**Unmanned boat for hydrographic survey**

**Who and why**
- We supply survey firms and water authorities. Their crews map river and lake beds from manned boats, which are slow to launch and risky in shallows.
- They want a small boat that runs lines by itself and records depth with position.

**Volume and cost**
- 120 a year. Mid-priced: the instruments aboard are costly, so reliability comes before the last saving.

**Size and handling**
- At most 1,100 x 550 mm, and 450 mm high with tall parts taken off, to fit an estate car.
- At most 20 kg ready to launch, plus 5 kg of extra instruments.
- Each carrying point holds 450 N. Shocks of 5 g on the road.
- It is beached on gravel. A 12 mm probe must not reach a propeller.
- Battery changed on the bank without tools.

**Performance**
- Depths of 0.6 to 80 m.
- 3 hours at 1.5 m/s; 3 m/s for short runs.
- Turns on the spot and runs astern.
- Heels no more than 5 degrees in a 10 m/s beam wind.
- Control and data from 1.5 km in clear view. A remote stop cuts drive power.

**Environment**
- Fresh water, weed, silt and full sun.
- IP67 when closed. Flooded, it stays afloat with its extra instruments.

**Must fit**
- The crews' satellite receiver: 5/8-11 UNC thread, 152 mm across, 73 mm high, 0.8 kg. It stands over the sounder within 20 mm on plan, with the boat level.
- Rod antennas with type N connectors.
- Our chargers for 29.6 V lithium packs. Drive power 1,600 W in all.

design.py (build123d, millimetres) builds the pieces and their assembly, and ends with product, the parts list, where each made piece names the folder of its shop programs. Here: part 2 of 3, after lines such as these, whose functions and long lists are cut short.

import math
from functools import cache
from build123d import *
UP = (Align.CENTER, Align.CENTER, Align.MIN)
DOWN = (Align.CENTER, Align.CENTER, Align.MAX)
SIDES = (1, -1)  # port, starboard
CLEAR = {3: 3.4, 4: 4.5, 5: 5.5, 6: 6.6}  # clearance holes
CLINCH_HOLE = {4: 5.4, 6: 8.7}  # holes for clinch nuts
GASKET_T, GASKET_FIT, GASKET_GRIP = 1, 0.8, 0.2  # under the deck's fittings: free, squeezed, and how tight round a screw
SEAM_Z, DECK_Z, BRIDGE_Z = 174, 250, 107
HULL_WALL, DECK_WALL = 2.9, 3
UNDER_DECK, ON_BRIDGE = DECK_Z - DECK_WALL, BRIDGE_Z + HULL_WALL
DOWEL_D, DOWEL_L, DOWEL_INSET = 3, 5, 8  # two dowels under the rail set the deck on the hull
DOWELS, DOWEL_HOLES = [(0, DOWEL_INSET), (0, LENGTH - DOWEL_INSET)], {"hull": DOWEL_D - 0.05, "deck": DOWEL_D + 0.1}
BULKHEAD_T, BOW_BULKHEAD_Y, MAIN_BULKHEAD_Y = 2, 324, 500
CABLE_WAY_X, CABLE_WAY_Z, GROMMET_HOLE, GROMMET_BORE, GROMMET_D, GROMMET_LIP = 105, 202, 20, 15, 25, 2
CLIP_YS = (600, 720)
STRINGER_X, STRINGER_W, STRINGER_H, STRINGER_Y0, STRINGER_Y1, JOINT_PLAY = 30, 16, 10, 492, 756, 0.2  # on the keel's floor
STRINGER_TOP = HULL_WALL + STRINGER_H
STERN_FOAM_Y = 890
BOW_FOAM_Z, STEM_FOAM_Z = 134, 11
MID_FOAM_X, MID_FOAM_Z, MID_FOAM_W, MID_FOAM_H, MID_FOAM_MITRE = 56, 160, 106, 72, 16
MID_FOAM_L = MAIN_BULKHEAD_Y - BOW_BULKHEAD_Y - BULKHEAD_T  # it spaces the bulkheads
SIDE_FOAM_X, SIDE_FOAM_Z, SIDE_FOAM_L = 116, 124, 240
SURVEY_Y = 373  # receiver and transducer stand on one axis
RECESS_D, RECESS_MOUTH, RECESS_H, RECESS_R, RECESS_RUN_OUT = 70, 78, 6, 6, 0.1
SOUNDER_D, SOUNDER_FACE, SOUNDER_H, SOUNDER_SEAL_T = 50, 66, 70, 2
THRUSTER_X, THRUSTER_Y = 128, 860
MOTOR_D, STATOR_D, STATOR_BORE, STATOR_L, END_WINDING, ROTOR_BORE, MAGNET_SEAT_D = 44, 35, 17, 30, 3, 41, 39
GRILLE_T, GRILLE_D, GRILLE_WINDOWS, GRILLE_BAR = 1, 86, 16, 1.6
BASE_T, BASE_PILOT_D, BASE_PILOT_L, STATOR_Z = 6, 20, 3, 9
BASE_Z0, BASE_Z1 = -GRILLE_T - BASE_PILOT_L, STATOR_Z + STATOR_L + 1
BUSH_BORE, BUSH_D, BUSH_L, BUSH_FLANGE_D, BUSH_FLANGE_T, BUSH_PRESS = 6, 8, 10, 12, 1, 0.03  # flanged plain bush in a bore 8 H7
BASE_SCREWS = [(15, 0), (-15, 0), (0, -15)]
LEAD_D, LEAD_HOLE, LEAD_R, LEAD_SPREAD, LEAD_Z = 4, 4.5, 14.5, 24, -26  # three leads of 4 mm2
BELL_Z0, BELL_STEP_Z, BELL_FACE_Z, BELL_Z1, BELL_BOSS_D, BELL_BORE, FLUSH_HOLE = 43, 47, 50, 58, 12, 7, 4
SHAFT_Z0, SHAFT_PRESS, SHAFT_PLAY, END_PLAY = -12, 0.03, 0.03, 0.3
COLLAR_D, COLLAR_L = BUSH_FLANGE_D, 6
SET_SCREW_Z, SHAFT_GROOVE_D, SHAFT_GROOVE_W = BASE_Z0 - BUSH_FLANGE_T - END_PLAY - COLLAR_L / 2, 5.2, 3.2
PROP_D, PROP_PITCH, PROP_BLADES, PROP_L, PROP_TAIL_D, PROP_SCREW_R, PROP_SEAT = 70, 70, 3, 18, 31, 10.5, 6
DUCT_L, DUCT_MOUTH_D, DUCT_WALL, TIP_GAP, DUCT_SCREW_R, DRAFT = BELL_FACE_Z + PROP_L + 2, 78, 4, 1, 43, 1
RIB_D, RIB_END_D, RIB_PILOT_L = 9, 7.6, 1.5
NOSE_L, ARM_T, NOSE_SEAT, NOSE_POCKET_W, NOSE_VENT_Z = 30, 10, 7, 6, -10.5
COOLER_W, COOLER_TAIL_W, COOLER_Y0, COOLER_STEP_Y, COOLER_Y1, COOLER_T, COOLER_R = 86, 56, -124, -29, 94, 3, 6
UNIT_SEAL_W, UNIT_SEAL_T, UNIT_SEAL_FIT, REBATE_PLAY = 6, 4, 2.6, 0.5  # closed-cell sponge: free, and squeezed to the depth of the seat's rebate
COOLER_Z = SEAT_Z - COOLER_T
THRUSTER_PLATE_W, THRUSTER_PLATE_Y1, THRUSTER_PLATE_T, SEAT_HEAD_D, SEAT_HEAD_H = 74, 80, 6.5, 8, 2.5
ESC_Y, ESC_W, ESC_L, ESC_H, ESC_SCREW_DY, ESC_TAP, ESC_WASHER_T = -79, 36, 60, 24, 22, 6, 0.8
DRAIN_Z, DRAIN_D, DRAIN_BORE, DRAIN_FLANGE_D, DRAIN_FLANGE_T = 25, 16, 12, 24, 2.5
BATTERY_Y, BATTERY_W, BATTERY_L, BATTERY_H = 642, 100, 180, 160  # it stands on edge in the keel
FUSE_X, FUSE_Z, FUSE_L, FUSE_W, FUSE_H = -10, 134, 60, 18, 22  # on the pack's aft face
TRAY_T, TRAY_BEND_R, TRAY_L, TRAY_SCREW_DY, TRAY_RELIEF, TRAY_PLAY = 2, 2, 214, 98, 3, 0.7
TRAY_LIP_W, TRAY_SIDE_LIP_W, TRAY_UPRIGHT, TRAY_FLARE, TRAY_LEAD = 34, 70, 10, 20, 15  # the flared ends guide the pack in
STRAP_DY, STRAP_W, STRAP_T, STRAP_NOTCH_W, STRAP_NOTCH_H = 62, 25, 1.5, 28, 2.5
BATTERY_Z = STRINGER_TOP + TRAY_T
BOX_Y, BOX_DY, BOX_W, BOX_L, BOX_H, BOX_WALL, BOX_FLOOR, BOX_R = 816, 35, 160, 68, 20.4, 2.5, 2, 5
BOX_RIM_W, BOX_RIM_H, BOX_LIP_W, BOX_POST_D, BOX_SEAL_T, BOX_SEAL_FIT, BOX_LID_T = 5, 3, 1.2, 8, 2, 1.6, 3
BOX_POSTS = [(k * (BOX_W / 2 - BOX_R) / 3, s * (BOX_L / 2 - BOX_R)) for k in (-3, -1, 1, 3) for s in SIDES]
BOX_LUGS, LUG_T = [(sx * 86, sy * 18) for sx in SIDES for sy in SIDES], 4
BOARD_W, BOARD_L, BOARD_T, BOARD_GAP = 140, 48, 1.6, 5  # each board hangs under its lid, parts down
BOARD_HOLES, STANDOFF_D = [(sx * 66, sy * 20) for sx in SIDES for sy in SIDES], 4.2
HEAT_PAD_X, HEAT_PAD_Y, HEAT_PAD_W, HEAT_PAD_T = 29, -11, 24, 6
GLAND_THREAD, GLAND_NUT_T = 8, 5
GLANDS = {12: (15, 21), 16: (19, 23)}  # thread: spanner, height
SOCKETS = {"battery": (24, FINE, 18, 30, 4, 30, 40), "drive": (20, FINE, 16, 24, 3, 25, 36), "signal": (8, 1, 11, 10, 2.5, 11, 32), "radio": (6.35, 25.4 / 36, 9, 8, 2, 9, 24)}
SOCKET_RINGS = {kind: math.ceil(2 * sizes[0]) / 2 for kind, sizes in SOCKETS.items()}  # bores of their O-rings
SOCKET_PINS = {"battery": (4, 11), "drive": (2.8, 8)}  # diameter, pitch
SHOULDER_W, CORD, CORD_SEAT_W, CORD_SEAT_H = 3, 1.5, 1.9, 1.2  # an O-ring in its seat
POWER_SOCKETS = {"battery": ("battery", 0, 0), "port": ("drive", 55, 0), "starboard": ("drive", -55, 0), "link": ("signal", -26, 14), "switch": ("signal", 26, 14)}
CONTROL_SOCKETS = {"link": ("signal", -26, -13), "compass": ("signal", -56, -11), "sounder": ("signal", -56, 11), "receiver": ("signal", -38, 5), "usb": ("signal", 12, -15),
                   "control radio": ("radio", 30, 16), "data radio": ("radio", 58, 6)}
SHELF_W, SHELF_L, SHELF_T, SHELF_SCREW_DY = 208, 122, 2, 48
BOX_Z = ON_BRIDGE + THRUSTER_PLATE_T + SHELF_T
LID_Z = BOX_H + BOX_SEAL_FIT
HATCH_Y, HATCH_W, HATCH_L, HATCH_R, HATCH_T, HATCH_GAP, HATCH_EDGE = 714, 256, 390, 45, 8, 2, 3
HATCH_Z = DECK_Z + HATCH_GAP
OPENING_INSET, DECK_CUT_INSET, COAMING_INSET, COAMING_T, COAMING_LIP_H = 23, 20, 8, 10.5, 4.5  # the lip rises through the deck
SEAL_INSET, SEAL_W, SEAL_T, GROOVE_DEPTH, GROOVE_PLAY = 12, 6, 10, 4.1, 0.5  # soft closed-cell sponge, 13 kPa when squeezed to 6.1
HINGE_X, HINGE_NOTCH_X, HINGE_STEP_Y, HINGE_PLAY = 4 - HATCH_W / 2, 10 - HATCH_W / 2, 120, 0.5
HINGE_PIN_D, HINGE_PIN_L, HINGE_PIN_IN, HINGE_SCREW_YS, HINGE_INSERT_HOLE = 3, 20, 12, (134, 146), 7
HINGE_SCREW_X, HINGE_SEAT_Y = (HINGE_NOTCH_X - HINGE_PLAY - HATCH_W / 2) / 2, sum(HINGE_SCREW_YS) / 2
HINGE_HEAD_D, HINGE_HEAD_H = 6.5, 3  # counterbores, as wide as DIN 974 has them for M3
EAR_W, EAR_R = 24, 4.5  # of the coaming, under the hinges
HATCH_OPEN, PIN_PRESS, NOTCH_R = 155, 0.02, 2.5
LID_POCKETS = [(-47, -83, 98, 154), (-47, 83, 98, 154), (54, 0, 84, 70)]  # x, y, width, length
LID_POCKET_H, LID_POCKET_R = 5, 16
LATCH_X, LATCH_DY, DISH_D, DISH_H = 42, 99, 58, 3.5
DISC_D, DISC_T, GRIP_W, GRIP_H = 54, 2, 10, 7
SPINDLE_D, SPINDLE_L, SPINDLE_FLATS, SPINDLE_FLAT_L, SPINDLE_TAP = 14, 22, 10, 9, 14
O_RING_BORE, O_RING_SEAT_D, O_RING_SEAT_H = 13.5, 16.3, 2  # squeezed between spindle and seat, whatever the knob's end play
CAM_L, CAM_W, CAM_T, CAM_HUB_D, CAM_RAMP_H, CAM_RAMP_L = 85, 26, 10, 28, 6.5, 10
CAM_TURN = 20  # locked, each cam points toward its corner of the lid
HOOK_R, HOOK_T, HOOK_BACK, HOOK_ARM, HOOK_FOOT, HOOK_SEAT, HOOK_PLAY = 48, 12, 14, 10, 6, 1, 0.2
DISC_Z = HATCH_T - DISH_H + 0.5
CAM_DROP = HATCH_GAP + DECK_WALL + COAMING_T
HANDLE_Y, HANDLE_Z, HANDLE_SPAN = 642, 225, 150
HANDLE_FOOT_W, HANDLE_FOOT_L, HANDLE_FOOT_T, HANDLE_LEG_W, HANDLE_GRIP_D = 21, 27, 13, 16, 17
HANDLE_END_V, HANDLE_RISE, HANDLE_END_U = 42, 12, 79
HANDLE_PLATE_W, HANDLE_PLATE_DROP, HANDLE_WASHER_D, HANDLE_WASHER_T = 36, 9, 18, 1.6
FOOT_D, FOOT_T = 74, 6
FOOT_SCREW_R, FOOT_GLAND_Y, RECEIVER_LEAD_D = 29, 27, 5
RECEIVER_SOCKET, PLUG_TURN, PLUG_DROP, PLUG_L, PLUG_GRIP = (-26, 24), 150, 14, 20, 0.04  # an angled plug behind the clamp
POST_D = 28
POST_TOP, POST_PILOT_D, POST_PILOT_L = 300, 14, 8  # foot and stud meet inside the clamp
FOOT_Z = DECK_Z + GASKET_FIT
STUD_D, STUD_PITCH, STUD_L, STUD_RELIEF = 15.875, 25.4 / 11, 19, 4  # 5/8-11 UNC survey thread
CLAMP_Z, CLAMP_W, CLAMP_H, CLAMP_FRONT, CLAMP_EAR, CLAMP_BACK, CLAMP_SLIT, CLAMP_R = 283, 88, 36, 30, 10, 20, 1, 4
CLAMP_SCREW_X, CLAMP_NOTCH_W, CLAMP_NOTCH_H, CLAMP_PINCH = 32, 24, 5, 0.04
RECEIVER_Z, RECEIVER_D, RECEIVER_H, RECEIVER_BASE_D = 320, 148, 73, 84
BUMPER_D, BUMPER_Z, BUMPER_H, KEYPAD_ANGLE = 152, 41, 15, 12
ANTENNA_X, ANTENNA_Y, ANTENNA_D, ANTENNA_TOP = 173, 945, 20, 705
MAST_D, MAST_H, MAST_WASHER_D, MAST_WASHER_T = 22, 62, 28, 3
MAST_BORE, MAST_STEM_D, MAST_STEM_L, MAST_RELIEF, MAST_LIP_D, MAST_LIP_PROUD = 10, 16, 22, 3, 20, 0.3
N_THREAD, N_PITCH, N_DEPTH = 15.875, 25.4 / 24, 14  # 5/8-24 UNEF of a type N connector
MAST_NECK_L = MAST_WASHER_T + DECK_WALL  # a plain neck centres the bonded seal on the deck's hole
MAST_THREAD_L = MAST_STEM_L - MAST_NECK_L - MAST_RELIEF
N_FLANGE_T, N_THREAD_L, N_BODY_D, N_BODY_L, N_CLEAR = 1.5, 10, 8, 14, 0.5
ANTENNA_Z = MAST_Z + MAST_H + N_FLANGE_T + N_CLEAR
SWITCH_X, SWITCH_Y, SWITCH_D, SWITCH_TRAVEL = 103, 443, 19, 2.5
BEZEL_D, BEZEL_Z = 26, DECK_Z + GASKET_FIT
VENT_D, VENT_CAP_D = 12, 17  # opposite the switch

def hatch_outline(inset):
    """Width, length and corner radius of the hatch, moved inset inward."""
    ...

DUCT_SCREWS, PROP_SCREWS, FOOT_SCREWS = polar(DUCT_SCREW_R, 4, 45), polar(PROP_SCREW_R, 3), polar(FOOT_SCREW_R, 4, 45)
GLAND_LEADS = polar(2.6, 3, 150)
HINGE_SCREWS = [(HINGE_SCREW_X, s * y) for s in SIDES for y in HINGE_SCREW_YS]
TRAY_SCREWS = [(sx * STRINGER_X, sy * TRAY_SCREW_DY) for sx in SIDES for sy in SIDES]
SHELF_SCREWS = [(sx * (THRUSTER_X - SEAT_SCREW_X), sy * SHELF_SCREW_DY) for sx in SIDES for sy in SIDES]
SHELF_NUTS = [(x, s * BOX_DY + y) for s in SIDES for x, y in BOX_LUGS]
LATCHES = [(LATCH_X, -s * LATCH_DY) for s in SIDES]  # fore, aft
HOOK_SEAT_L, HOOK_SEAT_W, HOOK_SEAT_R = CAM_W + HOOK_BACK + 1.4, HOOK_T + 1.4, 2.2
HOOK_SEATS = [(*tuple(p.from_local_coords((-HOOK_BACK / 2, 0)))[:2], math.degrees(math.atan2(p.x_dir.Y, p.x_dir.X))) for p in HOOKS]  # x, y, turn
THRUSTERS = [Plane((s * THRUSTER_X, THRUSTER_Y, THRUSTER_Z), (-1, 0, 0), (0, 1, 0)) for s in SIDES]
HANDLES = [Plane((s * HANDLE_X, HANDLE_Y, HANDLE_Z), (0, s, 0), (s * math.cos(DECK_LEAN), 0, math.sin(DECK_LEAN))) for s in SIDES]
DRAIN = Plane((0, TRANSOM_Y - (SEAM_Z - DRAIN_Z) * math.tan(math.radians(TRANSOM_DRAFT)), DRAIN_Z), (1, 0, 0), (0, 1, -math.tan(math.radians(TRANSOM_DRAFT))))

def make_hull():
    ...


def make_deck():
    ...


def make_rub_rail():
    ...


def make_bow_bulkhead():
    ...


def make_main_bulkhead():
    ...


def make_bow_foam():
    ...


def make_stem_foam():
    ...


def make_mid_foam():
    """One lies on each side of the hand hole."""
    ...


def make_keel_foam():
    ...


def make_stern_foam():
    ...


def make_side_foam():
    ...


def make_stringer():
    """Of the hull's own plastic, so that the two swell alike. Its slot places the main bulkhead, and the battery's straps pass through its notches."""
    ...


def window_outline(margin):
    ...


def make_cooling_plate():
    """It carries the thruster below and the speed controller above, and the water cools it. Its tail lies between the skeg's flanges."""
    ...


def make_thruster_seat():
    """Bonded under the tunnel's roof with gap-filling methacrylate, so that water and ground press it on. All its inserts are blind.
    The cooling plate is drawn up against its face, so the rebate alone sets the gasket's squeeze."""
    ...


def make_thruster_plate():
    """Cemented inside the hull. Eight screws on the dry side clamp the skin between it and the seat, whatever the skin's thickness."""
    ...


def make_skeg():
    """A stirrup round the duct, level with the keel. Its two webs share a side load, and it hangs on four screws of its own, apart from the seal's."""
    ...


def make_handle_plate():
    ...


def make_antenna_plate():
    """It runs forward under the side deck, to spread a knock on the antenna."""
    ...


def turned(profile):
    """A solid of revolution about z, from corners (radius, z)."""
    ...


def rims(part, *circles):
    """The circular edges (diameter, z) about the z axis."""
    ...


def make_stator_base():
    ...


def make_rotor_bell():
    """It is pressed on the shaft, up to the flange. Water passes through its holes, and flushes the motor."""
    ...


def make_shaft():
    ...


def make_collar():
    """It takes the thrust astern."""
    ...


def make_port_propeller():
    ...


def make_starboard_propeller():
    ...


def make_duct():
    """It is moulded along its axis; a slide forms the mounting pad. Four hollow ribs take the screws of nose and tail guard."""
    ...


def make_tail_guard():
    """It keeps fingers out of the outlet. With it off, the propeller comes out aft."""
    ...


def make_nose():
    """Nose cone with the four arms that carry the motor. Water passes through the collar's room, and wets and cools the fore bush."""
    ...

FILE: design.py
def make_weed_grille():
    with BuildSketch() as windows:
        Circle(DUCT_MOUTH_D / 2)
        Circle(MOTOR_D / 2 + 2.5, mode=Mode.SUBTRACT)
        with PolarLocations(DUCT_MOUTH_D / 3, GRILLE_WINDOWS):
            Rectangle(DUCT_MOUTH_D / 2, GRILLE_BAR, mode=Mode.SUBTRACT)
    with BuildPart() as grille:
        with BuildSketch():
            Circle(GRILLE_D / 2)
            with Locations(*DUCT_SCREWS):
                Circle(4.5)
                Circle(CLEAR[3] / 2, mode=Mode.SUBTRACT)
            Circle(MOTOR_D / 2 + 0.25, mode=Mode.SUBTRACT)
            add(windows.sketch, mode=Mode.SUBTRACT)
        extrude(amount=GRILLE_T)
    return grille.part


def make_thruster_gasket():
    """It lies round the window, in the seat's rebate."""
    with BuildPart() as gasket:
        with BuildSketch():
            RectangleRounded(*window_outline(UNIT_SEAL_W))
            RectangleRounded(*window_outline(0), mode=Mode.SUBTRACT)
        extrude(amount=UNIT_SEAL_T)
    return gasket.part


def make_motor_stator():
    with BuildPart() as stack:
        with BuildSketch():
            Circle(STATOR_D / 2)
            Circle(STATOR_D / 2 - 1.2, mode=Mode.SUBTRACT)
            with PolarLocations(STATOR_D / 2, 12, 15):
                Rectangle(4, 2, mode=Mode.SUBTRACT)
            with PolarLocations(STATOR_D / 2 - 4.5, 12):
                Rectangle(7.5, 3)
            Circle(STATOR_BORE / 2 + 2)
            Circle(STATOR_BORE / 2, mode=Mode.SUBTRACT)
        extrude(amount=STATOR_L)
    return stack.part


def make_motor_windings():
    with BuildPart() as windings:
        with Locations((0, 0, STATOR_L / 2)):
            Cylinder(STATOR_D / 2 - 1.3, STATOR_L + 2 * END_WINDING)
            Cylinder(STATOR_BORE / 2 + 2.1, 2 * STATOR_L, mode=Mode.SUBTRACT)
        fillet(windings.edges().filter_by(GeomType.CIRCLE), 1.5)
        add(make_motor_stator(), mode=Mode.SUBTRACT)
    return windings.part


def make_motor_rotor():
    with BuildPart() as rotor:
        with BuildSketch(Plane.XY.offset(STATOR_Z)):  # 14 magnets
            Circle(MAGNET_SEAT_D / 2 + 0.5)
            Circle(STATOR_D / 2 + 0.5, mode=Mode.SUBTRACT)
            with PolarLocations(MAGNET_SEAT_D / 2 - 1, 14):
                Rectangle(5, 1.5, mode=Mode.SUBTRACT)
        extrude(amount=STATOR_L)
        with BuildSketch(Plane.XY.offset(STATOR_Z)):  # the ring is thicker behind them, where it carries their flux
            Circle(MOTOR_D / 2)
            Circle(MAGNET_SEAT_D / 2, mode=Mode.SUBTRACT)
        extrude(amount=STATOR_L)
        with BuildSketch(Plane.XY.offset(STATOR_Z - END_WINDING)):  # flux ring
            Circle(MOTOR_D / 2)
            Circle(ROTOR_BORE / 2, mode=Mode.SUBTRACT)
        extrude(amount=BELL_STEP_Z - STATOR_Z + END_WINDING)
    return rotor.part


# ---------------------------------------------------------------- Tray and boxes
TRAY_FLAT_W, TRAY_FLAT_L = (size + 2 * (TRAY_PLAY - TRAY_BEND_R) for size in (BATTERY_W, BATTERY_L))  # between the bends


def tray_floor():
    """The flat of the tray between its four lips."""
    with BuildSketch() as floor:
        RectangleRounded(BATTERY_W, TRAY_L, 12)
        Rectangle(BATTERY_W, TRAY_SIDE_LIP_W + 2 * TRAY_RELIEF, mode=Mode.SUBTRACT)
        Rectangle(TRAY_LIP_W + 2 * TRAY_RELIEF, TRAY_L, mode=Mode.SUBTRACT)
        Rectangle(TRAY_FLAT_W - 2 * TRAY_RELIEF, TRAY_FLAT_L - 2 * TRAY_RELIEF)
        Rectangle(TRAY_LIP_W, TRAY_FLAT_L)
        Rectangle(TRAY_FLAT_W, TRAY_SIDE_LIP_W)
        with Locations(*TRAY_SCREWS):
            Circle(CLEAR[5] / 2, mode=Mode.SUBTRACT)
        RectangleRounded(2 * STRINGER_X - STRINGER_W, 2 * STRAP_DY + STRAP_W, 10, mode=Mode.SUBTRACT)
    return floor.sketch


def make_battery_tray():
    mid_r = TRAY_BEND_R + TRAY_T / 2
    with BuildPart() as tray:
        extrude(tray_floor(), TRAY_T)
        for plane, flat, width in ((Plane.YZ, TRAY_FLAT_L, TRAY_LIP_W), (Plane.XZ, TRAY_FLAT_W, TRAY_SIDE_LIP_W)):
            with BuildSketch(plane):  # a lip on each side of the battery: upright, then flared
                with BuildLine():
                    root = JernArc((flat / 2, TRAY_T / 2), (1, 0), mid_r, 90)
                    upright = PolarLine(root @ 1, TRAY_UPRIGHT, 90)
                    knee = JernArc(upright @ 1, (0, 1), mid_r, -TRAY_FLARE)
                    PolarLine(knee @ 1, TRAY_LEAD, 90 - TRAY_FLARE)
                trace(line_width=TRAY_T)
                mirror(about=Plane.YZ)
            extrude(amount=width / 2, both=True)
    return tray.part


def make_equipment_plate():
    with BuildPart() as plate:
        with BuildSketch():
            RectangleRounded(SHELF_W, SHELF_L, 8)
            with Locations(*SHELF_SCREWS):
                Circle(CLEAR[4] / 2, mode=Mode.SUBTRACT)
            with Locations(*SHELF_NUTS):
                Circle(CLINCH_HOLE[4] / 2, mode=Mode.SUBTRACT)
            RectangleRounded(BOX_W - 10, SHELF_L - 28, 10, mode=Mode.SUBTRACT)
        extrude(amount=SHELF_T)
    return plate.part


def box_wall(outside, inside, posts=True):
    """The band between two insets of a box's outline, with the posts of the lid's screws."""
    with BuildSketch() as wall:
        RectangleRounded(BOX_W - 2 * outside, BOX_L - 2 * outside, BOX_R - outside)
        RectangleRounded(BOX_W - 2 * inside, BOX_L - 2 * inside, max(BOX_R - inside, 1), mode=Mode.SUBTRACT)
        if posts:
            with Locations(*BOX_POSTS):
                Circle(BOX_POST_D / 2)
            RectangleRounded(BOX_W - 2 * outside, BOX_L - 2 * outside, BOX_R - outside, mode=Mode.INTERSECT)
    return wall.sketch


def make_power_box():
    with BuildPart() as box:
        with BuildSketch():
            RectangleRounded(BOX_W, BOX_L, BOX_R)
        extrude(amount=BOX_FLOOR)
        extrude(box_wall(0, BOX_WALL), BOX_H)
        extrude(Pos(0, 0, BOX_H) * box_wall(0, BOX_RIM_W), -BOX_RIM_H)  # the gasket's land
        extrude(Pos(0, 0, BOX_H) * box_wall(0, BOX_LIP_W, posts=False), BOX_SEAL_FIT)  # the lid comes down on this lip all round
        with BuildSketch():
            with Locations(*[(math.copysign(abs(x) - 3, x), y) for x, y in BOX_LUGS]):
                SlotCenterToCenter(6, 11)
            Rectangle(BOX_W - BOX_WALL, BOX_L, mode=Mode.SUBTRACT)
            with Locations(*BOX_LUGS):
                Circle(CLEAR[4] / 2, mode=Mode.SUBTRACT)
        extrude(amount=LUG_T)
        with Locations(*[(x, y, BOX_H) for x, y in BOX_POSTS]):  # heat-set inserts
            Cylinder(4 / 2, 7, align=DOWN, mode=Mode.SUBTRACT)
    return box.part


def make_control_box():
    return make_power_box()


def make_box_gasket():
    with BuildPart() as gasket:
        with BuildSketch():
            add(box_wall(BOX_LIP_W + 0.4, BOX_RIM_W))
            with Locations(*BOX_POSTS):
                Circle(CLEAR[3] / 2, mode=Mode.SUBTRACT)
        extrude(amount=BOX_SEAL_T)
    return gasket.part


def socket_lid(sockets):
    with BuildPart() as lid:
        with BuildSketch():
            RectangleRounded(BOX_W, BOX_L, BOX_R)
            for places, d in ((BOX_POSTS, CLEAR[3]), (BOARD_HOLES, STANDOFF_D), *[([(x, y)], round(SOCKETS[kind][0] + 0.25, 1)) for kind, x, y in sockets.values()]):
                with Locations(*places):
                    Circle(d / 2, mode=Mode.SUBTRACT)
        extrude(amount=BOX_LID_T)
    return lid.part


def make_box_lid():
    """The power box's lid, and the heat sink of its board."""
    return socket_lid(POWER_SOCKETS)


def make_control_lid():
    return socket_lid(CONTROL_SOCKETS)


def make_control_board():
    with BuildPart() as board:
        with BuildSketch():
            Rectangle(BOARD_W, BOARD_L)
            with Locations(*BOARD_HOLES):
                Circle(3.2 / 2, mode=Mode.SUBTRACT)
        extrude(amount=BOARD_T)
    return board.part


def make_power_board():
    with BuildPart() as board:
        add(make_control_board())
        for kind, x, y in POWER_SOCKETS.values():
            if kind in SOCKET_PINS:
                d, pitch = SOCKET_PINS[kind]
                with Locations((x, -y)), GridLocations(0, pitch, 1, 2):
                    Hole(d / 2 + 0.1)
    return board.part


# ---------------------------------------------------------------- Hatch
def coaming_outline():
    with BuildSketch() as outline:
        RectangleRounded(*hatch_outline(COAMING_INSET))
        with Locations((-HATCH_W / 2, 0)), GridLocations(0, 2 * HINGE_SEAT_Y, 1, 2):  # ears for the hinges
            RectangleRounded(EAR_W, EAR_W, EAR_R / 2, align=(Align.MIN, Align.CENTER))
        fillet(outline.vertices().filter_by_position(Axis.X, COAMING_INSET - 1 - HATCH_W / 2, COAMING_INSET + 1 - HATCH_W / 2), EAR_R)
    return outline.sketch


def make_coaming():
    """Of the deck's own plastic, so that the two swell alike and the gasket's land stays flat in the sun. Its lip places it, and stands up round the opening."""
    with BuildPart() as coaming:
        extrude(coaming_outline(), COAMING_T)
        with BuildSketch(Plane.XY.offset(COAMING_T)):
            RectangleRounded(*hatch_outline(DECK_CUT_INSET + JOINT_PLAY))
        extrude(amount=COAMING_LIP_H)
        with BuildSketch():
            RectangleRounded(*hatch_outline(OPENING_INSET))
        extrude(amount=COAMING_T + COAMING_LIP_H, mode=Mode.SUBTRACT)
        with Locations(*[(x, y, COAMING_T) for x, y in HINGE_SCREWS]):  # blind heat-set inserts, which the deck traps
            Hole(4 / 2, HINGE_INSERT_HOLE)
    return coaming.part


def hatch_slab(below=0):
    with BuildPart() as slab:
        with BuildSketch(Plane.XY.offset(-below)):
            RectangleRounded(*hatch_outline(0))
        extrude(amount=HATCH_T + below)
        fillet(slab.edges().group_by(Axis.Z)[-1], HATCH_EDGE)
    return slab.part


def hinge_notches():
    with BuildSketch() as notches:
        with GridLocations(0, 2 * HINGE_STEP_Y + HATCH_L, 1, 2), Locations((HINGE_NOTCH_X - HATCH_R / 2, 0)):
            RectangleRounded(HATCH_R, HATCH_L, NOTCH_R)
    return notches.sketch


def make_hatch_lid():
    with BuildPart() as lid:
        add(hatch_slab())
        extrude(hinge_notches(), HATCH_T, mode=Mode.SUBTRACT)
        with BuildSketch():  # gasket's groove
            RectangleRounded(*hatch_outline(SEAL_INSET - GROOVE_PLAY))
            RectangleRounded(*hatch_outline(SEAL_INSET + SEAL_W + GROOVE_PLAY), mode=Mode.SUBTRACT)
        extrude(amount=GROOVE_DEPTH, mode=Mode.SUBTRACT)
        with BuildSketch():
            for x, y, w, length in LID_POCKETS:
                with Locations((x, y)):
                    RectangleRounded(w, length, LID_POCKET_R)
        extrude(amount=LID_POCKET_H, mode=Mode.SUBTRACT)
        with Locations(*[(x, y, HATCH_T) for x, y in LATCHES]):
            CounterBoreHole(O_RING_SEAT_D / 2, DISH_D / 2, DISH_H, DISH_H + O_RING_SEAT_H)
            Hole(SPINDLE_D / 2)
        with BuildSketch():
            for x, y, turn in HOOK_SEATS:
                with Locations((x, y)):
                    RectangleRounded(HOOK_SEAT_L, HOOK_SEAT_W, HOOK_SEAT_R, rotation=turn)
        extrude(amount=HOOK_SEAT, mode=Mode.SUBTRACT)
        with Locations(*[Plane((HINGE_X, s * HINGE_STEP_Y, HATCH_T / 2), z_dir=(0, s, 0)) for s in SIDES]):
            Hole((HINGE_PIN_D - PIN_PRESS) / 2, HINGE_PIN_IN)
    return lid.part


def make_hatch_gasket():
    """Drawn free, and sunk alike into the lid's groove and the deck."""
    with BuildPart() as gasket:
        with BuildSketch():
            RectangleRounded(*hatch_outline(SEAL_INSET))
            RectangleRounded(*hatch_outline(SEAL_INSET + SEAL_W), mode=Mode.SUBTRACT)
        extrude(amount=SEAL_T)
    return gasket.part


def make_aft_hinge_block():
    """It fills the notch at the lid's corner, and carries the hinge pin."""
    with BuildPart() as block:
        add(hatch_slab(HATCH_GAP - GASKET_FIT))
        with BuildSketch():
            with Locations((HINGE_NOTCH_X - HINGE_PLAY, HINGE_STEP_Y + HINGE_PLAY)):
                RectangleRounded(HATCH_R, HATCH_R + 2, NOTCH_R, align=(Align.MAX, Align.MIN))
        extrude(amount=2 * HATCH_T, both=True, mode=Mode.INTERSECT)
        with BuildSketch(Plane.XZ):  # the lid swings over this edge
            with Locations((HINGE_NOTCH_X - HINGE_PLAY, HATCH_T)):
                RectangleRounded(HATCH_R, HATCH_R, HATCH_EDGE + 0.5, align=Align.MAX)
        extrude(amount=-HATCH_L, mode=Mode.INTERSECT)
        with Locations(Plane((HINGE_X, HINGE_STEP_Y, HATCH_T / 2), z_dir=(0, -1, 0))):
            Hole(HINGE_PIN_D / 2 + 0.1, HINGE_PIN_L - HINGE_PIN_IN + 1)
        with Locations(*[(HINGE_SCREW_X, y, HATCH_T) for y in HINGE_SCREW_YS]):
            CounterBoreHole(CLEAR[3] / 2, HINGE_HEAD_D / 2, HINGE_HEAD_H)
    return block.part


def make_fore_hinge_block():
    with BuildPart() as block:
        add(make_aft_hinge_block())
        mirror(about=Plane.XZ, mode=Mode.REPLACE)
    return block.part


def make_hinge_gasket():
    with BuildPart() as gasket:
        with BuildSketch():
            RectangleRounded(9, 32, 2)
            with Locations(*[(0, y - HINGE_SEAT_Y) for y in HINGE_SCREW_YS]):
                Circle((3 - GASKET_GRIP) / 2, mode=Mode.SUBTRACT)
        extrude(amount=GASKET_T)
    return gasket.part


def make_latch_hook():
    """It stops the cam, and carries it a little beyond its middle. x runs across the cam, y up from the lid's underside."""
    back, mouth, ledge = -CAM_W / 2, CAM_W / 2, -CAM_DROP - CAM_T - HOOK_PLAY
    with BuildPart() as hook:
        with BuildSketch():
            Polygon((back - HOOK_BACK, HOOK_SEAT), (back - HOOK_BACK, ledge - HOOK_ARM), (mouth, ledge - HOOK_ARM), (mouth, ledge - 2), (mouth - 10, ledge),
                    (back, ledge), (back, -HOOK_FOOT), (mouth, -HOOK_FOOT), (mouth, HOOK_SEAT), align=None)
        extrude(amount=HOOK_T / 2, both=True)
        fillet(hook.edges().filter_by(Axis.Z).group_by(Axis.Y)[0], 4)
    return hook.part


def make_latch_knob():
    spindle_d = SPINDLE_D - 0.1
    with BuildPart() as knob:
        Cylinder(DISC_D / 2, DISC_T + GRIP_H, align=UP)
        Cylinder(spindle_d / 2, SPINDLE_L, align=DOWN)
        chamfer(rims(knob, (DISC_D, DISC_T + GRIP_H), (spindle_d, -SPINDLE_L)), 1)
        for s in SIDES:
            with Locations((0, s * (GRIP_W + DISC_D) / 2, DISC_T)):  # finger bar
                Box(2 * DISC_D, DISC_D, GRIP_H, align=UP, mode=Mode.SUBTRACT)
            with Locations((0, s * (SPINDLE_FLATS + SPINDLE_D) / 2, -SPINDLE_L)):  # flats that drive the cam
                Box(2 * SPINDLE_D, SPINDLE_D, SPINDLE_FLAT_L, align=UP, mode=Mode.SUBTRACT)
        with Locations((0, 0, -SPINDLE_L)):
            Cylinder(5 / 2, SPINDLE_TAP, align=UP, mode=Mode.SUBTRACT)
    return knob.part


def make_latch_cam():
    """Its origin lies on the lid's underside."""
    socket_floor, bottom = DISC_Z - SPINDLE_L, -CAM_DROP - CAM_T
    with BuildPart() as cam:
        with BuildSketch(Plane.XY.offset(bottom)):
            with Locations(((CAM_L - CAM_W / 2) / 2, 0)):
                SlotOverall(CAM_L + CAM_W / 2, CAM_W)
        extrude(amount=CAM_T)
        top = cam.faces().sort_by(Axis.Z)[-1]
        chamfer(top.edges(), CAM_RAMP_L, CAM_RAMP_H, reference=top)  # the ramp draws the lid down from where it rests on its gasket
        with Locations((0, 0, bottom)):
            Cylinder(CAM_HUB_D / 2, -bottom - 0.1, align=UP)
        with BuildSketch(Plane.XY.offset(socket_floor)):
            Circle(SPINDLE_D / 2 + 0.1)
            Rectangle(2 * SPINDLE_D, SPINDLE_FLATS + 0.2, mode=Mode.INTERSECT)
        extrude(amount=SPINDLE_L, mode=Mode.SUBTRACT)
        with Locations((0, 0, socket_floor + SPINDLE_FLAT_L - 0.5)):
            Cylinder(SPINDLE_D / 2 + 0.1, SPINDLE_L, align=UP, mode=Mode.SUBTRACT)
        Hole(CLEAR[5] / 2)
    return cam.part


# ---------------------------------------------------------------- Deck fittings
def make_handle():
    """x along the boat, y up the leaning side, z out of it."""
    radius = (HANDLE_END_U ** 2 + HANDLE_RISE ** 2) / (2 * HANDLE_RISE)
    spread = math.degrees(math.asin(HANDLE_END_U / radius))
    centre = Vector(0, HANDLE_END_V + HANDLE_RISE - radius, HANDLE_GRIP_D / 2 + 0.5)
    with BuildPart() as handle:
        with BuildSketch():
            with GridLocations(HANDLE_SPAN, 0, 2, 1):
                SlotOverall(HANDLE_FOOT_L, HANDLE_FOOT_W, rotation=90)
                RectangleRounded(HANDLE_LEG_W, HANDLE_END_V + 3, 4, align=(Align.CENTER, Align.MIN))
        extrude(amount=HANDLE_FOOT_T)
        fillet(handle.edges().group_by(Axis.Z)[-1], 1.5)
        with BuildSketch(Plane(centre, Vector(0, 1, 0).rotate(Axis.Z, -spread), Vector(-1, 0, 0).rotate(Axis.Z, -spread))):
            with Locations((radius, 0)):
                Circle(HANDLE_GRIP_D / 2)
        revolve(axis=Axis(centre, (0, 0, 1)), revolution_arc=2 * spread)
        with Locations(*[(s * (HANDLE_END_U - 2), HANDLE_END_V, centre.Z) for s in SIDES]):
            Sphere(HANDLE_GRIP_D / 2 + 1.5)
        with GridLocations(HANDLE_SPAN, 0, 2, 1):
            Hole(CLEAR[6] / 2)
    return handle.part


def make_handle_gasket():
    with BuildPart() as gasket:
        with BuildSketch():
            SlotOverall(HANDLE_FOOT_L, HANDLE_FOOT_W, rotation=90)
            Circle((6 - GASKET_GRIP) / 2, mode=Mode.SUBTRACT)
        extrude(amount=GASKET_T)
    return gasket.part


def make_receiver_foot():
    height = POST_TOP - FOOT_Z
    with BuildPart() as foot:
        Cylinder(FOOT_D / 2, FOOT_T, align=UP)
        Cylinder(POST_D / 2, height, align=UP)
        with Locations((0, 0, height)):
            Hole(POST_PILOT_D / 2, height - 2 * FOOT_T)
        chamfer(rims(foot, (FOOT_D, FOOT_T), (POST_D, height)), 1)
        with Locations(*FOOT_SCREWS):
            Hole(CLEAR[5] / 2)
        with Locations((0, FOOT_GLAND_Y)):  # M12 x 1.5 for the gland
            Hole(12 / 2)
    return foot.part


def make_receiver_stud():
    height, pilot_d = RECEIVER_Z - POST_TOP, POST_PILOT_D - 0.1
    with BuildPart() as stud:
        Cylinder(POST_D / 2, height, align=UP)
        Cylinder(pilot_d / 2, POST_PILOT_L, align=DOWN)
        Cylinder(STUD_D / 2 - 1.6, height + STUD_RELIEF, align=UP)
        with Locations((0, 0, height + STUD_RELIEF)):
            Cylinder(STUD_D / 2, STUD_L - STUD_RELIEF, align=UP)
        chamfer(rims(stud, (pilot_d, -POST_PILOT_L), (POST_D, 0), (POST_D, height)), 0.5)
        chamfer(rims(stud, (STUD_D, height + STUD_L)), 1.6)
    return stud.part


def clamp_cap_outline():
    with BuildSketch() as outline:
        with Locations((0, -CLAMP_SLIT / 2)):
            Rectangle(CLAMP_W, CLAMP_FRONT - CLAMP_SLIT / 2, align=(Align.CENTER, Align.MAX))
        fillet(outline.vertices().group_by(Axis.Y)[0], CLAMP_R)
        Circle((POST_D - CLAMP_PINCH) / 2, mode=Mode.SUBTRACT)
    return outline.sketch


def clamp_saddle_outline():
    with BuildSketch() as outline:
        Circle(CLAMP_BACK)
        RectangleRounded(CLAMP_W, 2 * CLAMP_EAR, CLAMP_R)
        fillet([v for v in outline.vertices() if abs(v.Y - CLAMP_EAR) < 1e-3 and abs(v.X) < CLAMP_BACK], 9)
        with Locations((0, CLAMP_SLIT / 2)):
            Rectangle(2 * CLAMP_W, CLAMP_W, align=(Align.CENTER, Align.MIN), mode=Mode.INTERSECT)
        Circle((POST_D - CLAMP_PINCH) / 2, mode=Mode.SUBTRACT)
    return outline.sketch


CLAMP_SCREWS = [Plane((s * CLAMP_SCREW_X, -CLAMP_FRONT, CLAMP_H / 2), z_dir=(0, -1, 0)) for s in SIDES]


def make_clamp_cap():
    with BuildPart() as cap:
        extrude(clamp_cap_outline(), CLAMP_H, (0, 0, 1))
        with Locations((0, 0, CLAMP_H)):
            Box(CLAMP_NOTCH_W, 3 * CLAMP_FRONT, CLAMP_NOTCH_H, align=DOWN, mode=Mode.SUBTRACT)
        with Locations(*CLAMP_SCREWS):
            Hole(CLEAR[6] / 2)
    return cap.part


def make_clamp_saddle():
    with BuildPart() as saddle:
        extrude(clamp_saddle_outline(), CLAMP_H, (0, 0, 1))
        with Locations(*CLAMP_SCREWS):
            Hole(6 / 2, 2 * CLAMP_FRONT)
    return saddle.part


def make_antenna_base():
    with BuildPart() as base:
        Cylinder(MAST_D / 2, MAST_H, align=UP)
        Cylinder(MAST_STEM_D / 2, MAST_NECK_L, align=DOWN)
        with Locations((0, 0, -MAST_NECK_L)):  # the thread's relief
            Cylinder(MAST_STEM_D / 2 - 1, MAST_RELIEF, align=DOWN)
        with Locations((0, 0, -MAST_STEM_L)):
            Cylinder(MAST_STEM_D / 2, MAST_THREAD_L, align=UP)
        chamfer(rims(base, (MAST_STEM_D, -MAST_STEM_L)), 1)
        chamfer(rims(base, (MAST_D, MAST_H)), 0.4)
        with Locations((0, 0, MAST_H)):
            CounterBoreHole(MAST_BORE / 2, N_THREAD / 2, N_DEPTH)
            Hole(N_THREAD / 2 + CORD_SEAT_W, CORD_SEAT_H)
    return base.part


# ---------------------------------------------------------------- Bought units
def receiver_shape():
    r = RECEIVER_D / 2
    with BuildPart() as shape:
        with BuildSketch(Plane.XZ):
            with BuildLine():
                Line((0, 0), (RECEIVER_BASE_D / 2, 0))
                RadiusArc((RECEIVER_BASE_D / 2, 0), (r, BUMPER_Z), -70)
                Line((r, BUMPER_Z), (r, RECEIVER_H - 13))
                TangentArc((r, RECEIVER_H - 13), (r - 7, RECEIVER_H - 5), tangent=(0, 1))
                TangentArc((0, RECEIVER_H), (r - 7, RECEIVER_H - 5), tangent=(1, 0))
                Line((0, RECEIVER_H), (0, 0))
            make_face()
        revolve(axis=Axis.Z)
    return shape.part


def keypad_outline():
    """The dark keypad lies in the receiver's port side."""
    with BuildSketch(Plane.YZ.rotated((0, 0, KEYPAD_ANGLE)).offset(RECEIVER_D / 2 - 22)) as outline:
        with Locations((0, BUMPER_Z - 12)):
            RectangleRounded(46, 16, 5)
    return outline.sketch


def make_receiver_keypad():
    with BuildPart() as keypad:
        extrude(keypad_outline(), RECEIVER_D / 2)
        add(receiver_shape(), mode=Mode.INTERSECT)
    return keypad.part


def make_receiver():
    with BuildPart() as receiver:
        add(receiver_shape())
        extrude(keypad_outline(), RECEIVER_D / 2, mode=Mode.SUBTRACT)
        Cylinder(STUD_D / 2, STUD_L + 3, align=UP, mode=Mode.SUBTRACT)
        with Locations(RECEIVER_SOCKET):  # socket
            Cylinder(7 / 2, 8, align=UP, mode=Mode.SUBTRACT)
    return receiver.part


def make_receiver_bumper():
    with BuildPart() as bumper:
        with Locations((0, 0, BUMPER_Z)):
            Cylinder(BUMPER_D / 2, BUMPER_H, align=UP)
        fillet(bumper.edges().filter_by(GeomType.CIRCLE), 1.5)
        Hole(RECEIVER_D / 2)
    return bumper.part


def make_receiver_plug():
    with BuildPart() as plug:
        add(turned([(0, 8), (3.5 + PLUG_GRIP / 2, 8), (3.5 + PLUG_GRIP / 2, 0), (5, 0), (5, -PLUG_DROP - 5), (0, -PLUG_DROP - 5)]))
        with Locations(Plane((0, 0, -PLUG_DROP), z_dir=(1, 0, 0))):
            Cone(4.5, 3.5, PLUG_L, align=UP)
    return plug.part


def make_antenna():
    length = ANTENNA_TOP - ANTENNA_Z
    with BuildPart() as antenna:
        Cylinder(ANTENNA_D / 2, length, align=UP)
        with Locations((0, 0, length)):  # cap
            Cylinder(ANTENNA_D / 2 + 1, 14, align=DOWN)
        fillet(antenna.edges().sort_by(Axis.Z)[-1], 3)
        Cylinder(N_THREAD / 2, N_THREAD_L - N_CLEAR, align=UP, mode=Mode.SUBTRACT)  # it seats on the jack's face, clear of the flange
    return antenna.part


def make_antenna_plug():
    """A type N bulkhead jack. It is locked in the base, and its flange closes the O-ring's seat."""
    with BuildPart() as jack:
        Cylinder(ANTENNA_D / 2 + 0.75, N_FLANGE_T, align=UP)
        Box(2 * ANTENNA_D, ANTENNA_D, 2 * N_FLANGE_T, mode=Mode.INTERSECT)  # flats for the spanner
        Cylinder(N_THREAD / 2, N_FLANGE_T + N_THREAD_L, align=UP)
        Cylinder(N_THREAD / 2, N_THREAD_L, align=DOWN)
        chamfer(rims(jack, (N_THREAD, N_FLANGE_T + N_THREAD_L), (N_THREAD, -N_THREAD_L)), 0.6)
        Cylinder(N_BODY_D / 2, N_THREAD_L + N_BODY_L, align=DOWN)
    return jack.part

def make_transducer():
    with BuildPart() as transducer:
        Cylinder(SOUNDER_FACE / 2, RECESS_H - 0.5, align=DOWN)
        fillet(transducer.edges().sort_by(Axis.Z)[0], 2)
        Cylinder(SOUNDER_D / 2, SOUNDER_H, align=UP)
        chamfer(transducer.edges().sort_by(Axis.Z)[-1], 1.5)
        Cylinder(6, SOUNDER_H + 12, align=UP)  # the lead's outlet
    return transducer.part


def make_compass():
    with BuildPart() as compass:
        Box(46, 38, 16, align=UP)
        fillet(compass.edges().filter_by(Axis.Z), 5)
        chamfer(compass.edges().group_by(Axis.Z)[-1], 1.5)
    return compass.part


def make_compass_pad():
    with BuildPart() as pad:
        with BuildSketch():
            RectangleRounded(46, 38, 5)
        extrude(amount=3)
    return pad.part


def make_battery():
    with BuildPart() as battery:
        Box(BATTERY_W, BATTERY_L, BATTERY_H, align=UP)
        fillet(battery.edges().filter_by(Axis.Z), 10)
        fillet(battery.edges().filter_by(Plane.XY), 3)
        with Locations((0, 0, BATTERY_H)):  # grip
            with GridLocations(0, 34, 1, 2):
                Box(76, 18, 16, align=DOWN, mode=Mode.SUBTRACT)
    return battery.part


def socket(kind):
    """It stands on the board, and passes through the lid from below. z = 0 is the lid's top."""
    d, _, length = SOCKETS[kind][:3]
    with BuildPart() as part:
        with Locations((0, 0, -BOX_LID_T)):
            Cylinder(d / 2 + SHOULDER_W, BOARD_GAP, align=DOWN)
            Hole(d / 2 + CORD_SEAT_W, CORD_SEAT_H)
        with Locations((0, 0, length)):
            Cylinder(d / 2, length + BOX_LID_T + CORD_SEAT_H, align=DOWN)
        chamfer(rims(part, (d, length)), 0.5)
        if kind in SOCKET_PINS:
            pin_d, pitch = SOCKET_PINS[kind]
            with Locations((0, 0, -BOX_LID_T - BOARD_GAP)), GridLocations(0, pitch, 1, 2):
                Cylinder(pin_d / 2, BOARD_T + 1, align=DOWN)
    return part.part


def socket_nut(kind):
    d, _, _, spanner, height = SOCKETS[kind][:5]
    return hexagon(d, spanner, height)


def plug(kind, top=None):
    """Its ring nut screws on the socket; key and contacts aren't drawn"""
    d, _, length, _, nut_h, outside, lead_z = SOCKETS[kind]
    top = top or lead_z
    return turned([(d / 2, nut_h + 1.5), (outside / 2, nut_h + 1.5), (outside / 2, length + 2), (0.4 * outside, length + 3), (0.34 * outside, top), (0, top), (0, length), (d / 2, length)])


def make_thermal_pad():
    """Drawn free."""
    with BuildPart() as pad:
        Box(HEAT_PAD_W, HEAT_PAD_W, HEAT_PAD_T, align=UP)
    return pad.part


def make_battery_strap():
    with BuildPart() as strap:
        with BuildSketch(Plane.XZ):
            with Locations((0, (BATTERY_H - TRAY_T) / 2)):
                Rectangle(BATTERY_W + 2 * STRAP_T, BATTERY_H + TRAY_T + 2 * STRAP_T)
                Rectangle(BATTERY_W, BATTERY_H + TRAY_T, mode=Mode.SUBTRACT)
            with Locations((0, BATTERY_H + STRAP_T)):  # buckle
                RectangleRounded(40, 6, 1, align=(Align.CENTER, Align.MIN))
        extrude(amount=STRAP_W / 2, both=True)
    return strap.part


def make_main_fuse():
    with BuildPart() as holder:
        Box(FUSE_L, FUSE_W, FUSE_H, align=(Align.CENTER, Align.MIN, Align.MIN))
        fillet(holder.edges().filter_by(Axis.X).group_by(Axis.Y)[-1], 5)
    return holder.part


def make_speed_controller():
    with BuildPart() as controller:
        with BuildSketch():
            RectangleRounded(ESC_W, ESC_L, 5)
        extrude(amount=ESC_H)
        chamfer(controller.edges().group_by(Axis.Z)[-1], 1)
        with GridLocations(0, 2 * ESC_SCREW_DY, 1, 2):
            Cylinder(4 / 2, ESC_TAP, align=UP, mode=Mode.SUBTRACT)
    return controller.part


def make_main_switch():
    with BuildPart() as switch:
        add(turned([(0, -30), (8.5, -30), (8.5, -16), (SWITCH_D / 2, -16), (SWITCH_D / 2, 0), (BEZEL_D / 2, 0), (BEZEL_D / 2, 3), (11, 5), (11, 13), (8.6, 13), (8.6, 4), (0, 4)]))
        with Locations((0, 0, -30)), GridLocations(9.5, 0, 2, 1):
            Box(0.5, 2.8, 7, align=DOWN)
    return switch.part


def make_switch_button():
    with BuildPart() as button:
        with Locations((0, 0, 4 + SWITCH_TRAVEL)):
            Cylinder(8.5, 16, align=UP)
        fillet(button.edges().sort_by(Axis.Z)[-1], 6)
    return button.part


def make_vent():
    return turned([(1.5, -10), (VENT_D / 2, -10), (VENT_D / 2, 0), (VENT_CAP_D / 2, 0), (VENT_CAP_D / 2, 4), (7, 6), (0, 6), (0, 4), (1.5, 4)])


def make_drain_socket():
    return turned([(DRAIN_BORE / 2, -12), (DRAIN_D / 2, -12), (DRAIN_D / 2, 0), (DRAIN_FLANGE_D / 2, 0), (DRAIN_FLANGE_D / 2, DRAIN_FLANGE_T), (DRAIN_BORE / 2, DRAIN_FLANGE_T)])


def make_drain_plug():
    with BuildPart() as plug:
        Cylinder(DRAIN_BORE / 2, 12, align=DOWN)
        Cylinder(8.5, 3, align=UP)
        Box(17, 3, 10, align=UP)
        fillet(plug.edges().filter_by(Axis.Y).group_by(Axis.Z)[-1], 3)
    return plug.part


def make_grommet():
    with BuildPart() as grommet:
        with Locations((0, 0, GROMMET_LIP / 2), (0, 0, -BULKHEAD_T - GROMMET_LIP / 2)):
            Cylinder(GROMMET_D / 2, GROMMET_LIP)
        fillet(grommet.edges(), 0.4 * GROMMET_LIP)
        Cylinder(GROMMET_HOLE / 2, BULKHEAD_T, align=DOWN)
        Hole(GROMMET_BORE / 2)
        fillet(rims(grommet, (GROMMET_BORE, GROMMET_LIP), (GROMMET_BORE, -BULKHEAD_T - GROMMET_LIP)), 0.2 * GROMMET_LIP)
    return grommet.part


def make_cable_clip():
    reach = SIDE_FOAM_X - CABLE_WAY_X
    with BuildPart() as clip:
        with BuildSketch(Plane.XZ):
            Circle(GROMMET_BORE / 2 + 1)
            with Locations((reach, 0)):
                Rectangle(3.5, 22, align=(Align.MAX, Align.CENTER))
            Circle(GROMMET_BORE / 2 - 0.5, mode=Mode.SUBTRACT)
        extrude(amount=8, both=True)
    return clip.part


# ---------------------------------------------------------------- Standard parts
def ring(bore, d, height):
    return turned([(bore / 2, 0), (d / 2, 0), (d / 2, height), (bore / 2, height)])


def hexagon(bore, flats, height):
    with BuildPart() as nut:
        with BuildSketch():
            RegularPolygon(flats / 2, 6, major_radius=False)
            Circle(bore / 2, mode=Mode.SUBTRACT)
        extrude(amount=height)
    return nut.part


def make_foot_nut():
    """ISO 7040 M5, with its nylon collar."""
    d, flats, hexagon_h, height = 5, 8, 4.7, 6.2
    with BuildPart() as nut:
        add(hexagon(d, flats, hexagon_h))
        with Locations((0, 0, hexagon_h)):
            Cone(0.47 * flats, 0.4 * flats, height - hexagon_h, align=UP)
        Hole(d / 2)
    return nut.part


def screw(d, length, button=False):
    """ISO 4762, or ISO 7380 with button."""
    head, height, key = ({4: (7.6, 2.2, 2.5), 5: (9.5, 2.75, 3), 6: (10.5, 3.3, 4), 3: (5.7, 1.65, 2)} if button else {3: (5.5, 3, 2.5), 4: (7, 4, 3), 5: (8.5, 5, 4)})[d]
    with BuildPart() as part:
        Cylinder(head / 2, height, align=UP)
        if button:
            fillet(part.edges().sort_by(Axis.Z)[-1], 0.8 * height)
        else:
            chamfer(part.edges().sort_by(Axis.Z)[-1], 0.08 * d)
        Cylinder(d / 2, length, align=DOWN)
        chamfer(part.edges().sort_by(Axis.Z)[0], 0.1 * d)
        with BuildSketch(Plane.XY.offset(height)):
            RegularPolygon(key / 2, 6, major_radius=False)
        extrude(amount=-0.55 * height, mode=Mode.SUBTRACT)
    return part.part


def pin(d, length):
    with BuildPart() as part:
        Cylinder(d / 2, length, align=UP)
        chamfer(part.edges().filter_by(GeomType.CIRCLE), 0.1 * d)
    return part.part


def make_set_screw():
    with BuildPart() as part:
        Cylinder(3 / 2, 4, align=DOWN)
        chamfer(part.edges().sort_by(Axis.Z)[0], 0.35)
        with BuildSketch():
            RegularPolygon(1.5 / 2, 6, major_radius=False)
        extrude(amount=-1.5, mode=Mode.SUBTRACT)
    return part.part


def insert(d, length):
    return turned([(d / 2, 0), (d / 2 + 0.5, 0), (d / 2 + 0.5, -length), (d / 2, -length)])


def clinch_nut(d):
    body_d, height = {4: (7.9, 2), 6: (11, 4)}[d]
    return turned([(d / 2, -0.9), (CLINCH_HOLE[d] / 2, -0.9), (CLINCH_HOLE[d] / 2, 0), (body_d / 2, 0), (body_d / 2, height), (d / 2, height)])


def make_standoff():
    """Its head is pressed flush into the lid, and isn't drawn"""
    with BuildPart() as standoff:
        Cylinder(STANDOFF_D / 2, BOX_LID_T + BOARD_GAP, align=UP)
        with Locations((0, 0, BOX_LID_T + BOARD_GAP)):
            Hole(3 / 2, 4)
    return standoff.part


def make_bush():
    with BuildPart() as bush:
        Cylinder(BUSH_FLANGE_D / 2, BUSH_FLANGE_T, align=UP)
        Cylinder((BUSH_D + BUSH_PRESS) / 2, BUSH_L - BUSH_FLANGE_T, align=DOWN)
        chamfer(bush.edges().sort_by(Axis.Z)[0], 0.4)
        Hole((BUSH_BORE + SHAFT_PLAY) / 2)
        chamfer(rims(bush, (BUSH_BORE + SHAFT_PLAY, BUSH_FLANGE_T)), 0.3)
    return bush.part


def o_ring(bore):
    with BuildPart() as part:
        Torus((bore + CORD) / 2, CORD / 2)
    return part.part


def gland(d, lead_d, leads=((0, 0),)):
    """Its sealing ring lies on z = 0, and the leads leave along +z. It is drawn tightened on them."""
    spanner, height = GLANDS[d]
    with BuildPart() as part:
        Cylinder(0.48 * spanner, height, align=UP)
        fillet(part.edges().sort_by(Axis.Z)[-1], 0.13 * spanner)
        for z, h in ((1, 4), (6, 0.64 * height - 6)):
            with Locations((0, 0, z)):
                add(hexagon(d, spanner, h))
        Cylinder(d / 2, GLAND_THREAD, align=DOWN)
        with Locations(*leads):
            Hole(lead_d / 2)
    return part.part


# ---------------------------------------------------------------- Places
def at(x, y, z, turn=0):
    return Location((x, y, z), (0, 0, turn))


FLIP = Rot(180, 0, 0)
MOTORS = [Location(p) for p in THRUSTERS]
GRIPS = [Location(p) for p in HANDLES]
UNITS = [at(s * THRUSTER_X, THRUSTER_Y, 0) for s in SIDES]
BOXES = [at(0, BOX_Y - s * BOX_DY, BOX_Z) for s in SIDES]  # power, control
LIDS = [box * Pos(0, 0, LID_Z + BOX_LID_T) for box in BOXES]  # their tops
BOARDS = [box * Pos(0, 0, LID_Z - BOARD_GAP) * FLIP for box in BOXES]
HATCH, MOUNT, SHELF, TRAY = at(0, HATCH_Y, HATCH_Z), at(0, SURVEY_Y, 0), at(0, BOX_Y, BOX_Z - SHELF_T), at(0, BATTERY_Y, STRINGER_TOP)
LATCH_PLACES = [HATCH * at(x, y, 0, -s * CAM_TURN) for s, (x, y) in zip(SIDES, LATCHES)]
MASTS = [at(s * ANTENNA_X, ANTENNA_Y, 0) for s in SIDES]
AFT_OF_MAIN = MAIN_BULKHEAD_Y + BULKHEAD_T
AFT_OF_BOW, COMPASS_Z = BOW_BULKHEAD_Y + BULKHEAD_T, 150
COMPASS = Location((0, AFT_OF_BOW, COMPASS_Z), (-90, 0, 0))
ESC_Z = COOLER_Z + COOLER_T
FUSE = at(FUSE_X, BATTERY_Y + BATTERY_L / 2, BATTERY_Z + FUSE_Z)
RECEIVER_PLUG = MOUNT * at(*RECEIVER_SOCKET, RECEIVER_Z, PLUG_TURN)
SEATS = [(use, kind, lid * Pos(x, y)) for lid, sockets in zip(LIDS, (POWER_SOCKETS, CONTROL_SOCKETS)) for use, (kind, x, y) in sockets.items()]
UNDER_LID = Pos(0, 0, CORD / 2 - CORD_SEAT_H - BOX_LID_T)  # a socket's O-ring


def seats(name):
    """The places of the sockets of one use, or of one kind."""
    return [place for use, kind, place in SEATS if name in (use, kind)]


if __name__ == "__main__":
    stator_base, stator, windings, rotor, bell, shaft = make_stator_base(), make_motor_stator(), make_motor_windings(), make_motor_rotor(), make_rotor_bell(), make_shaft()
    collar, duct, nose, grille, thruster_gasket, thruster_plate = make_collar(), make_duct(), make_nose(), make_weed_grille(), make_thruster_gasket(), make_thruster_plate()
    bush, guard, skeg, cooling_plate, thruster_gland = make_bush(), make_tail_guard(), make_skeg(), make_cooling_plate(), gland(16, LEAD_D, GLAND_LEADS)
    side_foam, stringer, handle, handle_plate, grommet, clip = make_side_foam(), make_stringer(), make_handle(), make_handle_plate(), make_grommet(), make_cable_clip()
    controller, strap, box_gasket, standoff, clinch_4, thermal_pad = make_speed_controller(), make_battery_strap(), make_box_gasket(), make_standoff(), clinch_nut(4), make_thermal_pad()
    knob, cam, antenna_base, antenna, set_screw = make_latch_knob(), make_latch_cam(), make_antenna_base(), make_antenna(), make_set_screw()
    thruster_seat, m3x5, m3x10, m3x12, m4x8, m4x10 = make_thruster_seat(), screw(3, 5), screw(3, 10), screw(3, 12), screw(4, 8, True), screw(4, 10)
    m4x10_button, m4x12, m5x12, m5x20, m6x25, m6x40 = (screw(*size, True) for size in ((4, 10), (4, 12), (5, 12), (5, 20), (6, 25), (6, 40)))
    insert_3, insert_4, long_insert_4, insert_5, washer_5, nut_5, clinch_6 = insert(3, 5), insert(4, 6), insert(4, 8), insert(5, 8), ring(5.3, 10, 1), make_foot_nut(), clinch_nut(6)
    mid_foam, hook, hinge_gasket, antenna_plate, antenna_plug = make_mid_foam(), make_latch_hook(), make_hinge_gasket(), make_antenna_plate(), make_antenna_plug()
    m3x16, washer_6, washer_4, dowel = screw(3, 16), ring(6.4, HANDLE_WASHER_D, HANDLE_WASHER_T), ring(4.3, 9, ESC_WASHER_T), pin(DOWEL_D, DOWEL_L)
    hinge_pin, mast_washer, mast_nut = pin(HINGE_PIN_D, HINGE_PIN_L), ring(MAST_LIP_D, MAST_WASHER_D, MAST_WASHER_T), hexagon(MAST_STEM_D, 24, 8)
    mast_lip, handle_gasket, gland_nut = ring(MAST_STEM_D + 0.5, MAST_LIP_D, MAST_WASHER_T + 2 * MAST_LIP_PROUD), make_handle_gasket(), hexagon(16, 22, GLAND_NUT_T)
    latch_ring, mast_ring = o_ring((SPINDLE_D + O_RING_SEAT_D) / 2 - CORD), o_ring(16)
    sockets, socket_nuts, plugs = ({kind: make(kind) for kind in SOCKETS} for make in (socket, socket_nut, plug))
    socket_rings = {kind: o_ring(bore) for kind, bore in SOCKET_RINGS.items()}
    shelf_screws = [SHELF * Pos(x, y) for x, y in SHELF_SCREWS]

    assembly = Compound(children=[
        Location() * make_hull(),  # Hull-1
        Location() * make_deck(),  # Deck-1
        *[at(x, y, SEAM_Z - HULL_WALL) * dowel for x, y in DOWELS],  # Seam dowel
        Location() * make_rub_rail(),  # Rub rail-1
        Location((0, AFT_OF_BOW, 0), (90, 0, 0)) * make_bow_bulkhead(),  # Bow bulkhead-1
        Location((0, AFT_OF_MAIN, 0), (90, 0, 0)) * make_main_bulkhead(),  # Main bulkhead-1
        *[Location((s * CABLE_WAY_X, MAIN_BULKHEAD_Y, CABLE_WAY_Z), (90, 0, 0)) * grommet for s in SIDES],  # Grommet
        at(0, BOW_BULKHEAD_Y, BOW_FOAM_Z) * make_bow_foam(),  # Bow foam-1
        at(0, BOW_BULKHEAD_Y, STEM_FOAM_Z) * make_stem_foam(),  # Stem foam-1
        *[at(s * MID_FOAM_X, MAIN_BULKHEAD_Y - MID_FOAM_L / 2, MID_FOAM_Z) * Rot(0, 90 - 90 * s, 0) * mid_foam for s in SIDES],  # Mid foam
        at(0, STRINGER_Y1, HULL_WALL) * make_keel_foam(),  # Keel foam-1
        at(0, STERN_FOAM_Y, ON_BRIDGE + THRUSTER_PLATE_T) * make_stern_foam(),  # Stern foam-1
        *[at(s * SIDE_FOAM_X, AFT_OF_MAIN + SIDE_FOAM_L / 2, SIDE_FOAM_Z, 90 - 90 * s) * side_foam for s in SIDES],  # Side foam
        *[at(s * CABLE_WAY_X, y, CABLE_WAY_Z, 90 - 90 * s) * clip for s in SIDES for y in CLIP_YS],  # Cable clip
        *[at(s * STRINGER_X, 0, HULL_WALL) * stringer for s in SIDES],  # Stringer
        *[TRAY * Pos(x, y) * insert_5 for x, y in TRAY_SCREWS],  # Stringer insert
        Location(DRAIN) * ring(DRAIN_D, DRAIN_FLANGE_D, GASKET_T),  # Drain seal-1
        Location(DRAIN.offset(GASKET_FIT)) * make_drain_socket(),  # Drain socket-1
        Location(DRAIN.offset(-HULL_WALL - GLAND_NUT_T)) * gland_nut,  # Drain nut-1
        Location(DRAIN.offset(GASKET_FIT + DRAIN_FLANGE_T)) * make_drain_plug(),  # Drain plug-1
        MOUNT * Pos(0, 0, RECESS_H) * make_transducer(),  # Transducer-1
        MOUNT * Pos(0, 0, RECESS_H + HULL_WALL) * ring(SOUNDER_D, SOUNDER_FACE, SOUNDER_SEAL_T),  # Transducer gasket-1
        MOUNT * Pos(0, 0, RECESS_H + HULL_WALL + 0.8 * SOUNDER_SEAL_T) * hexagon(SOUNDER_D, 60, 10),  # Transducer nut-1
        COMPASS * make_compass_pad(),  # Compass pad-1
        COMPASS * Pos(0, 0, 3) * make_compass(),  # Compass-1
        *[m * stator_base for m in MOTORS],  # Stator base
        *[m * Pos(0, 0, STATOR_Z) * stator for m in MOTORS],  # Motor stator
        *[m * Pos(0, 0, STATOR_Z) * windings for m in MOTORS],  # Motor windings
        *[m * rotor for m in MOTORS],  # Motor rotor
        *[m * place * bush for m in MOTORS for place in (Pos(0, 0, BASE_Z0) * FLIP, Pos(0, 0, BASE_Z1))],  # Bush
        *[m * bell for m in MOTORS],  # Rotor bell
        *[m * shaft for m in MOTORS],  # Shaft
        *[m * Pos(0, 0, SET_SCREW_Z - COLLAR_L / 2) * collar for m in MOTORS],  # Collar
        *[m * Location((SHAFT_GROOVE_D / 2 + 4, 0, SET_SCREW_Z), (0, 90, 0)) * set_screw for m in MOTORS],  # Set screw
        MOTORS[0] * Pos(0, 0, BELL_FACE_Z) * make_port_propeller(),  # Port propeller-1
        MOTORS[1] * Pos(0, 0, BELL_FACE_Z) * make_starboard_propeller(),  # Starboard propeller-1
        *[m * Pos(x, y, BELL_FACE_Z + PROP_SEAT) * m3x12 for m in MOTORS for x, y in PROP_SCREWS],  # Propeller screw
        *[m * Pos(0, 0, -GRILLE_T) * nose for m in MOTORS],  # Nose
        *[m * Pos(x, y, -GRILLE_T - NOSE_SEAT) * FLIP * m3x12 for m in MOTORS for x, y in BASE_SCREWS],  # Nose screw
        *[m * Pos(0, 0, -GRILLE_T) * grille for m in MOTORS],  # Weed grille
        *[m * duct for m in MOTORS],  # Duct
        *[m * Pos(x, y) * FLIP * insert_3 for m in MOTORS for x, y in DUCT_SCREWS],  # Duct insert
        *[m * Pos(x, y, -GRILLE_T - ARM_T) * FLIP * m3x16 for m in MOTORS for x, y in DUCT_SCREWS],  # Duct screw
        *[m * Pos(x, y, DUCT_L + RIB_PILOT_L) * insert_3 for m in MOTORS for x, y in DUCT_SCREWS],  # Guard insert
        *[m * Pos(0, 0, DUCT_L) * guard for m in MOTORS],  # Tail guard
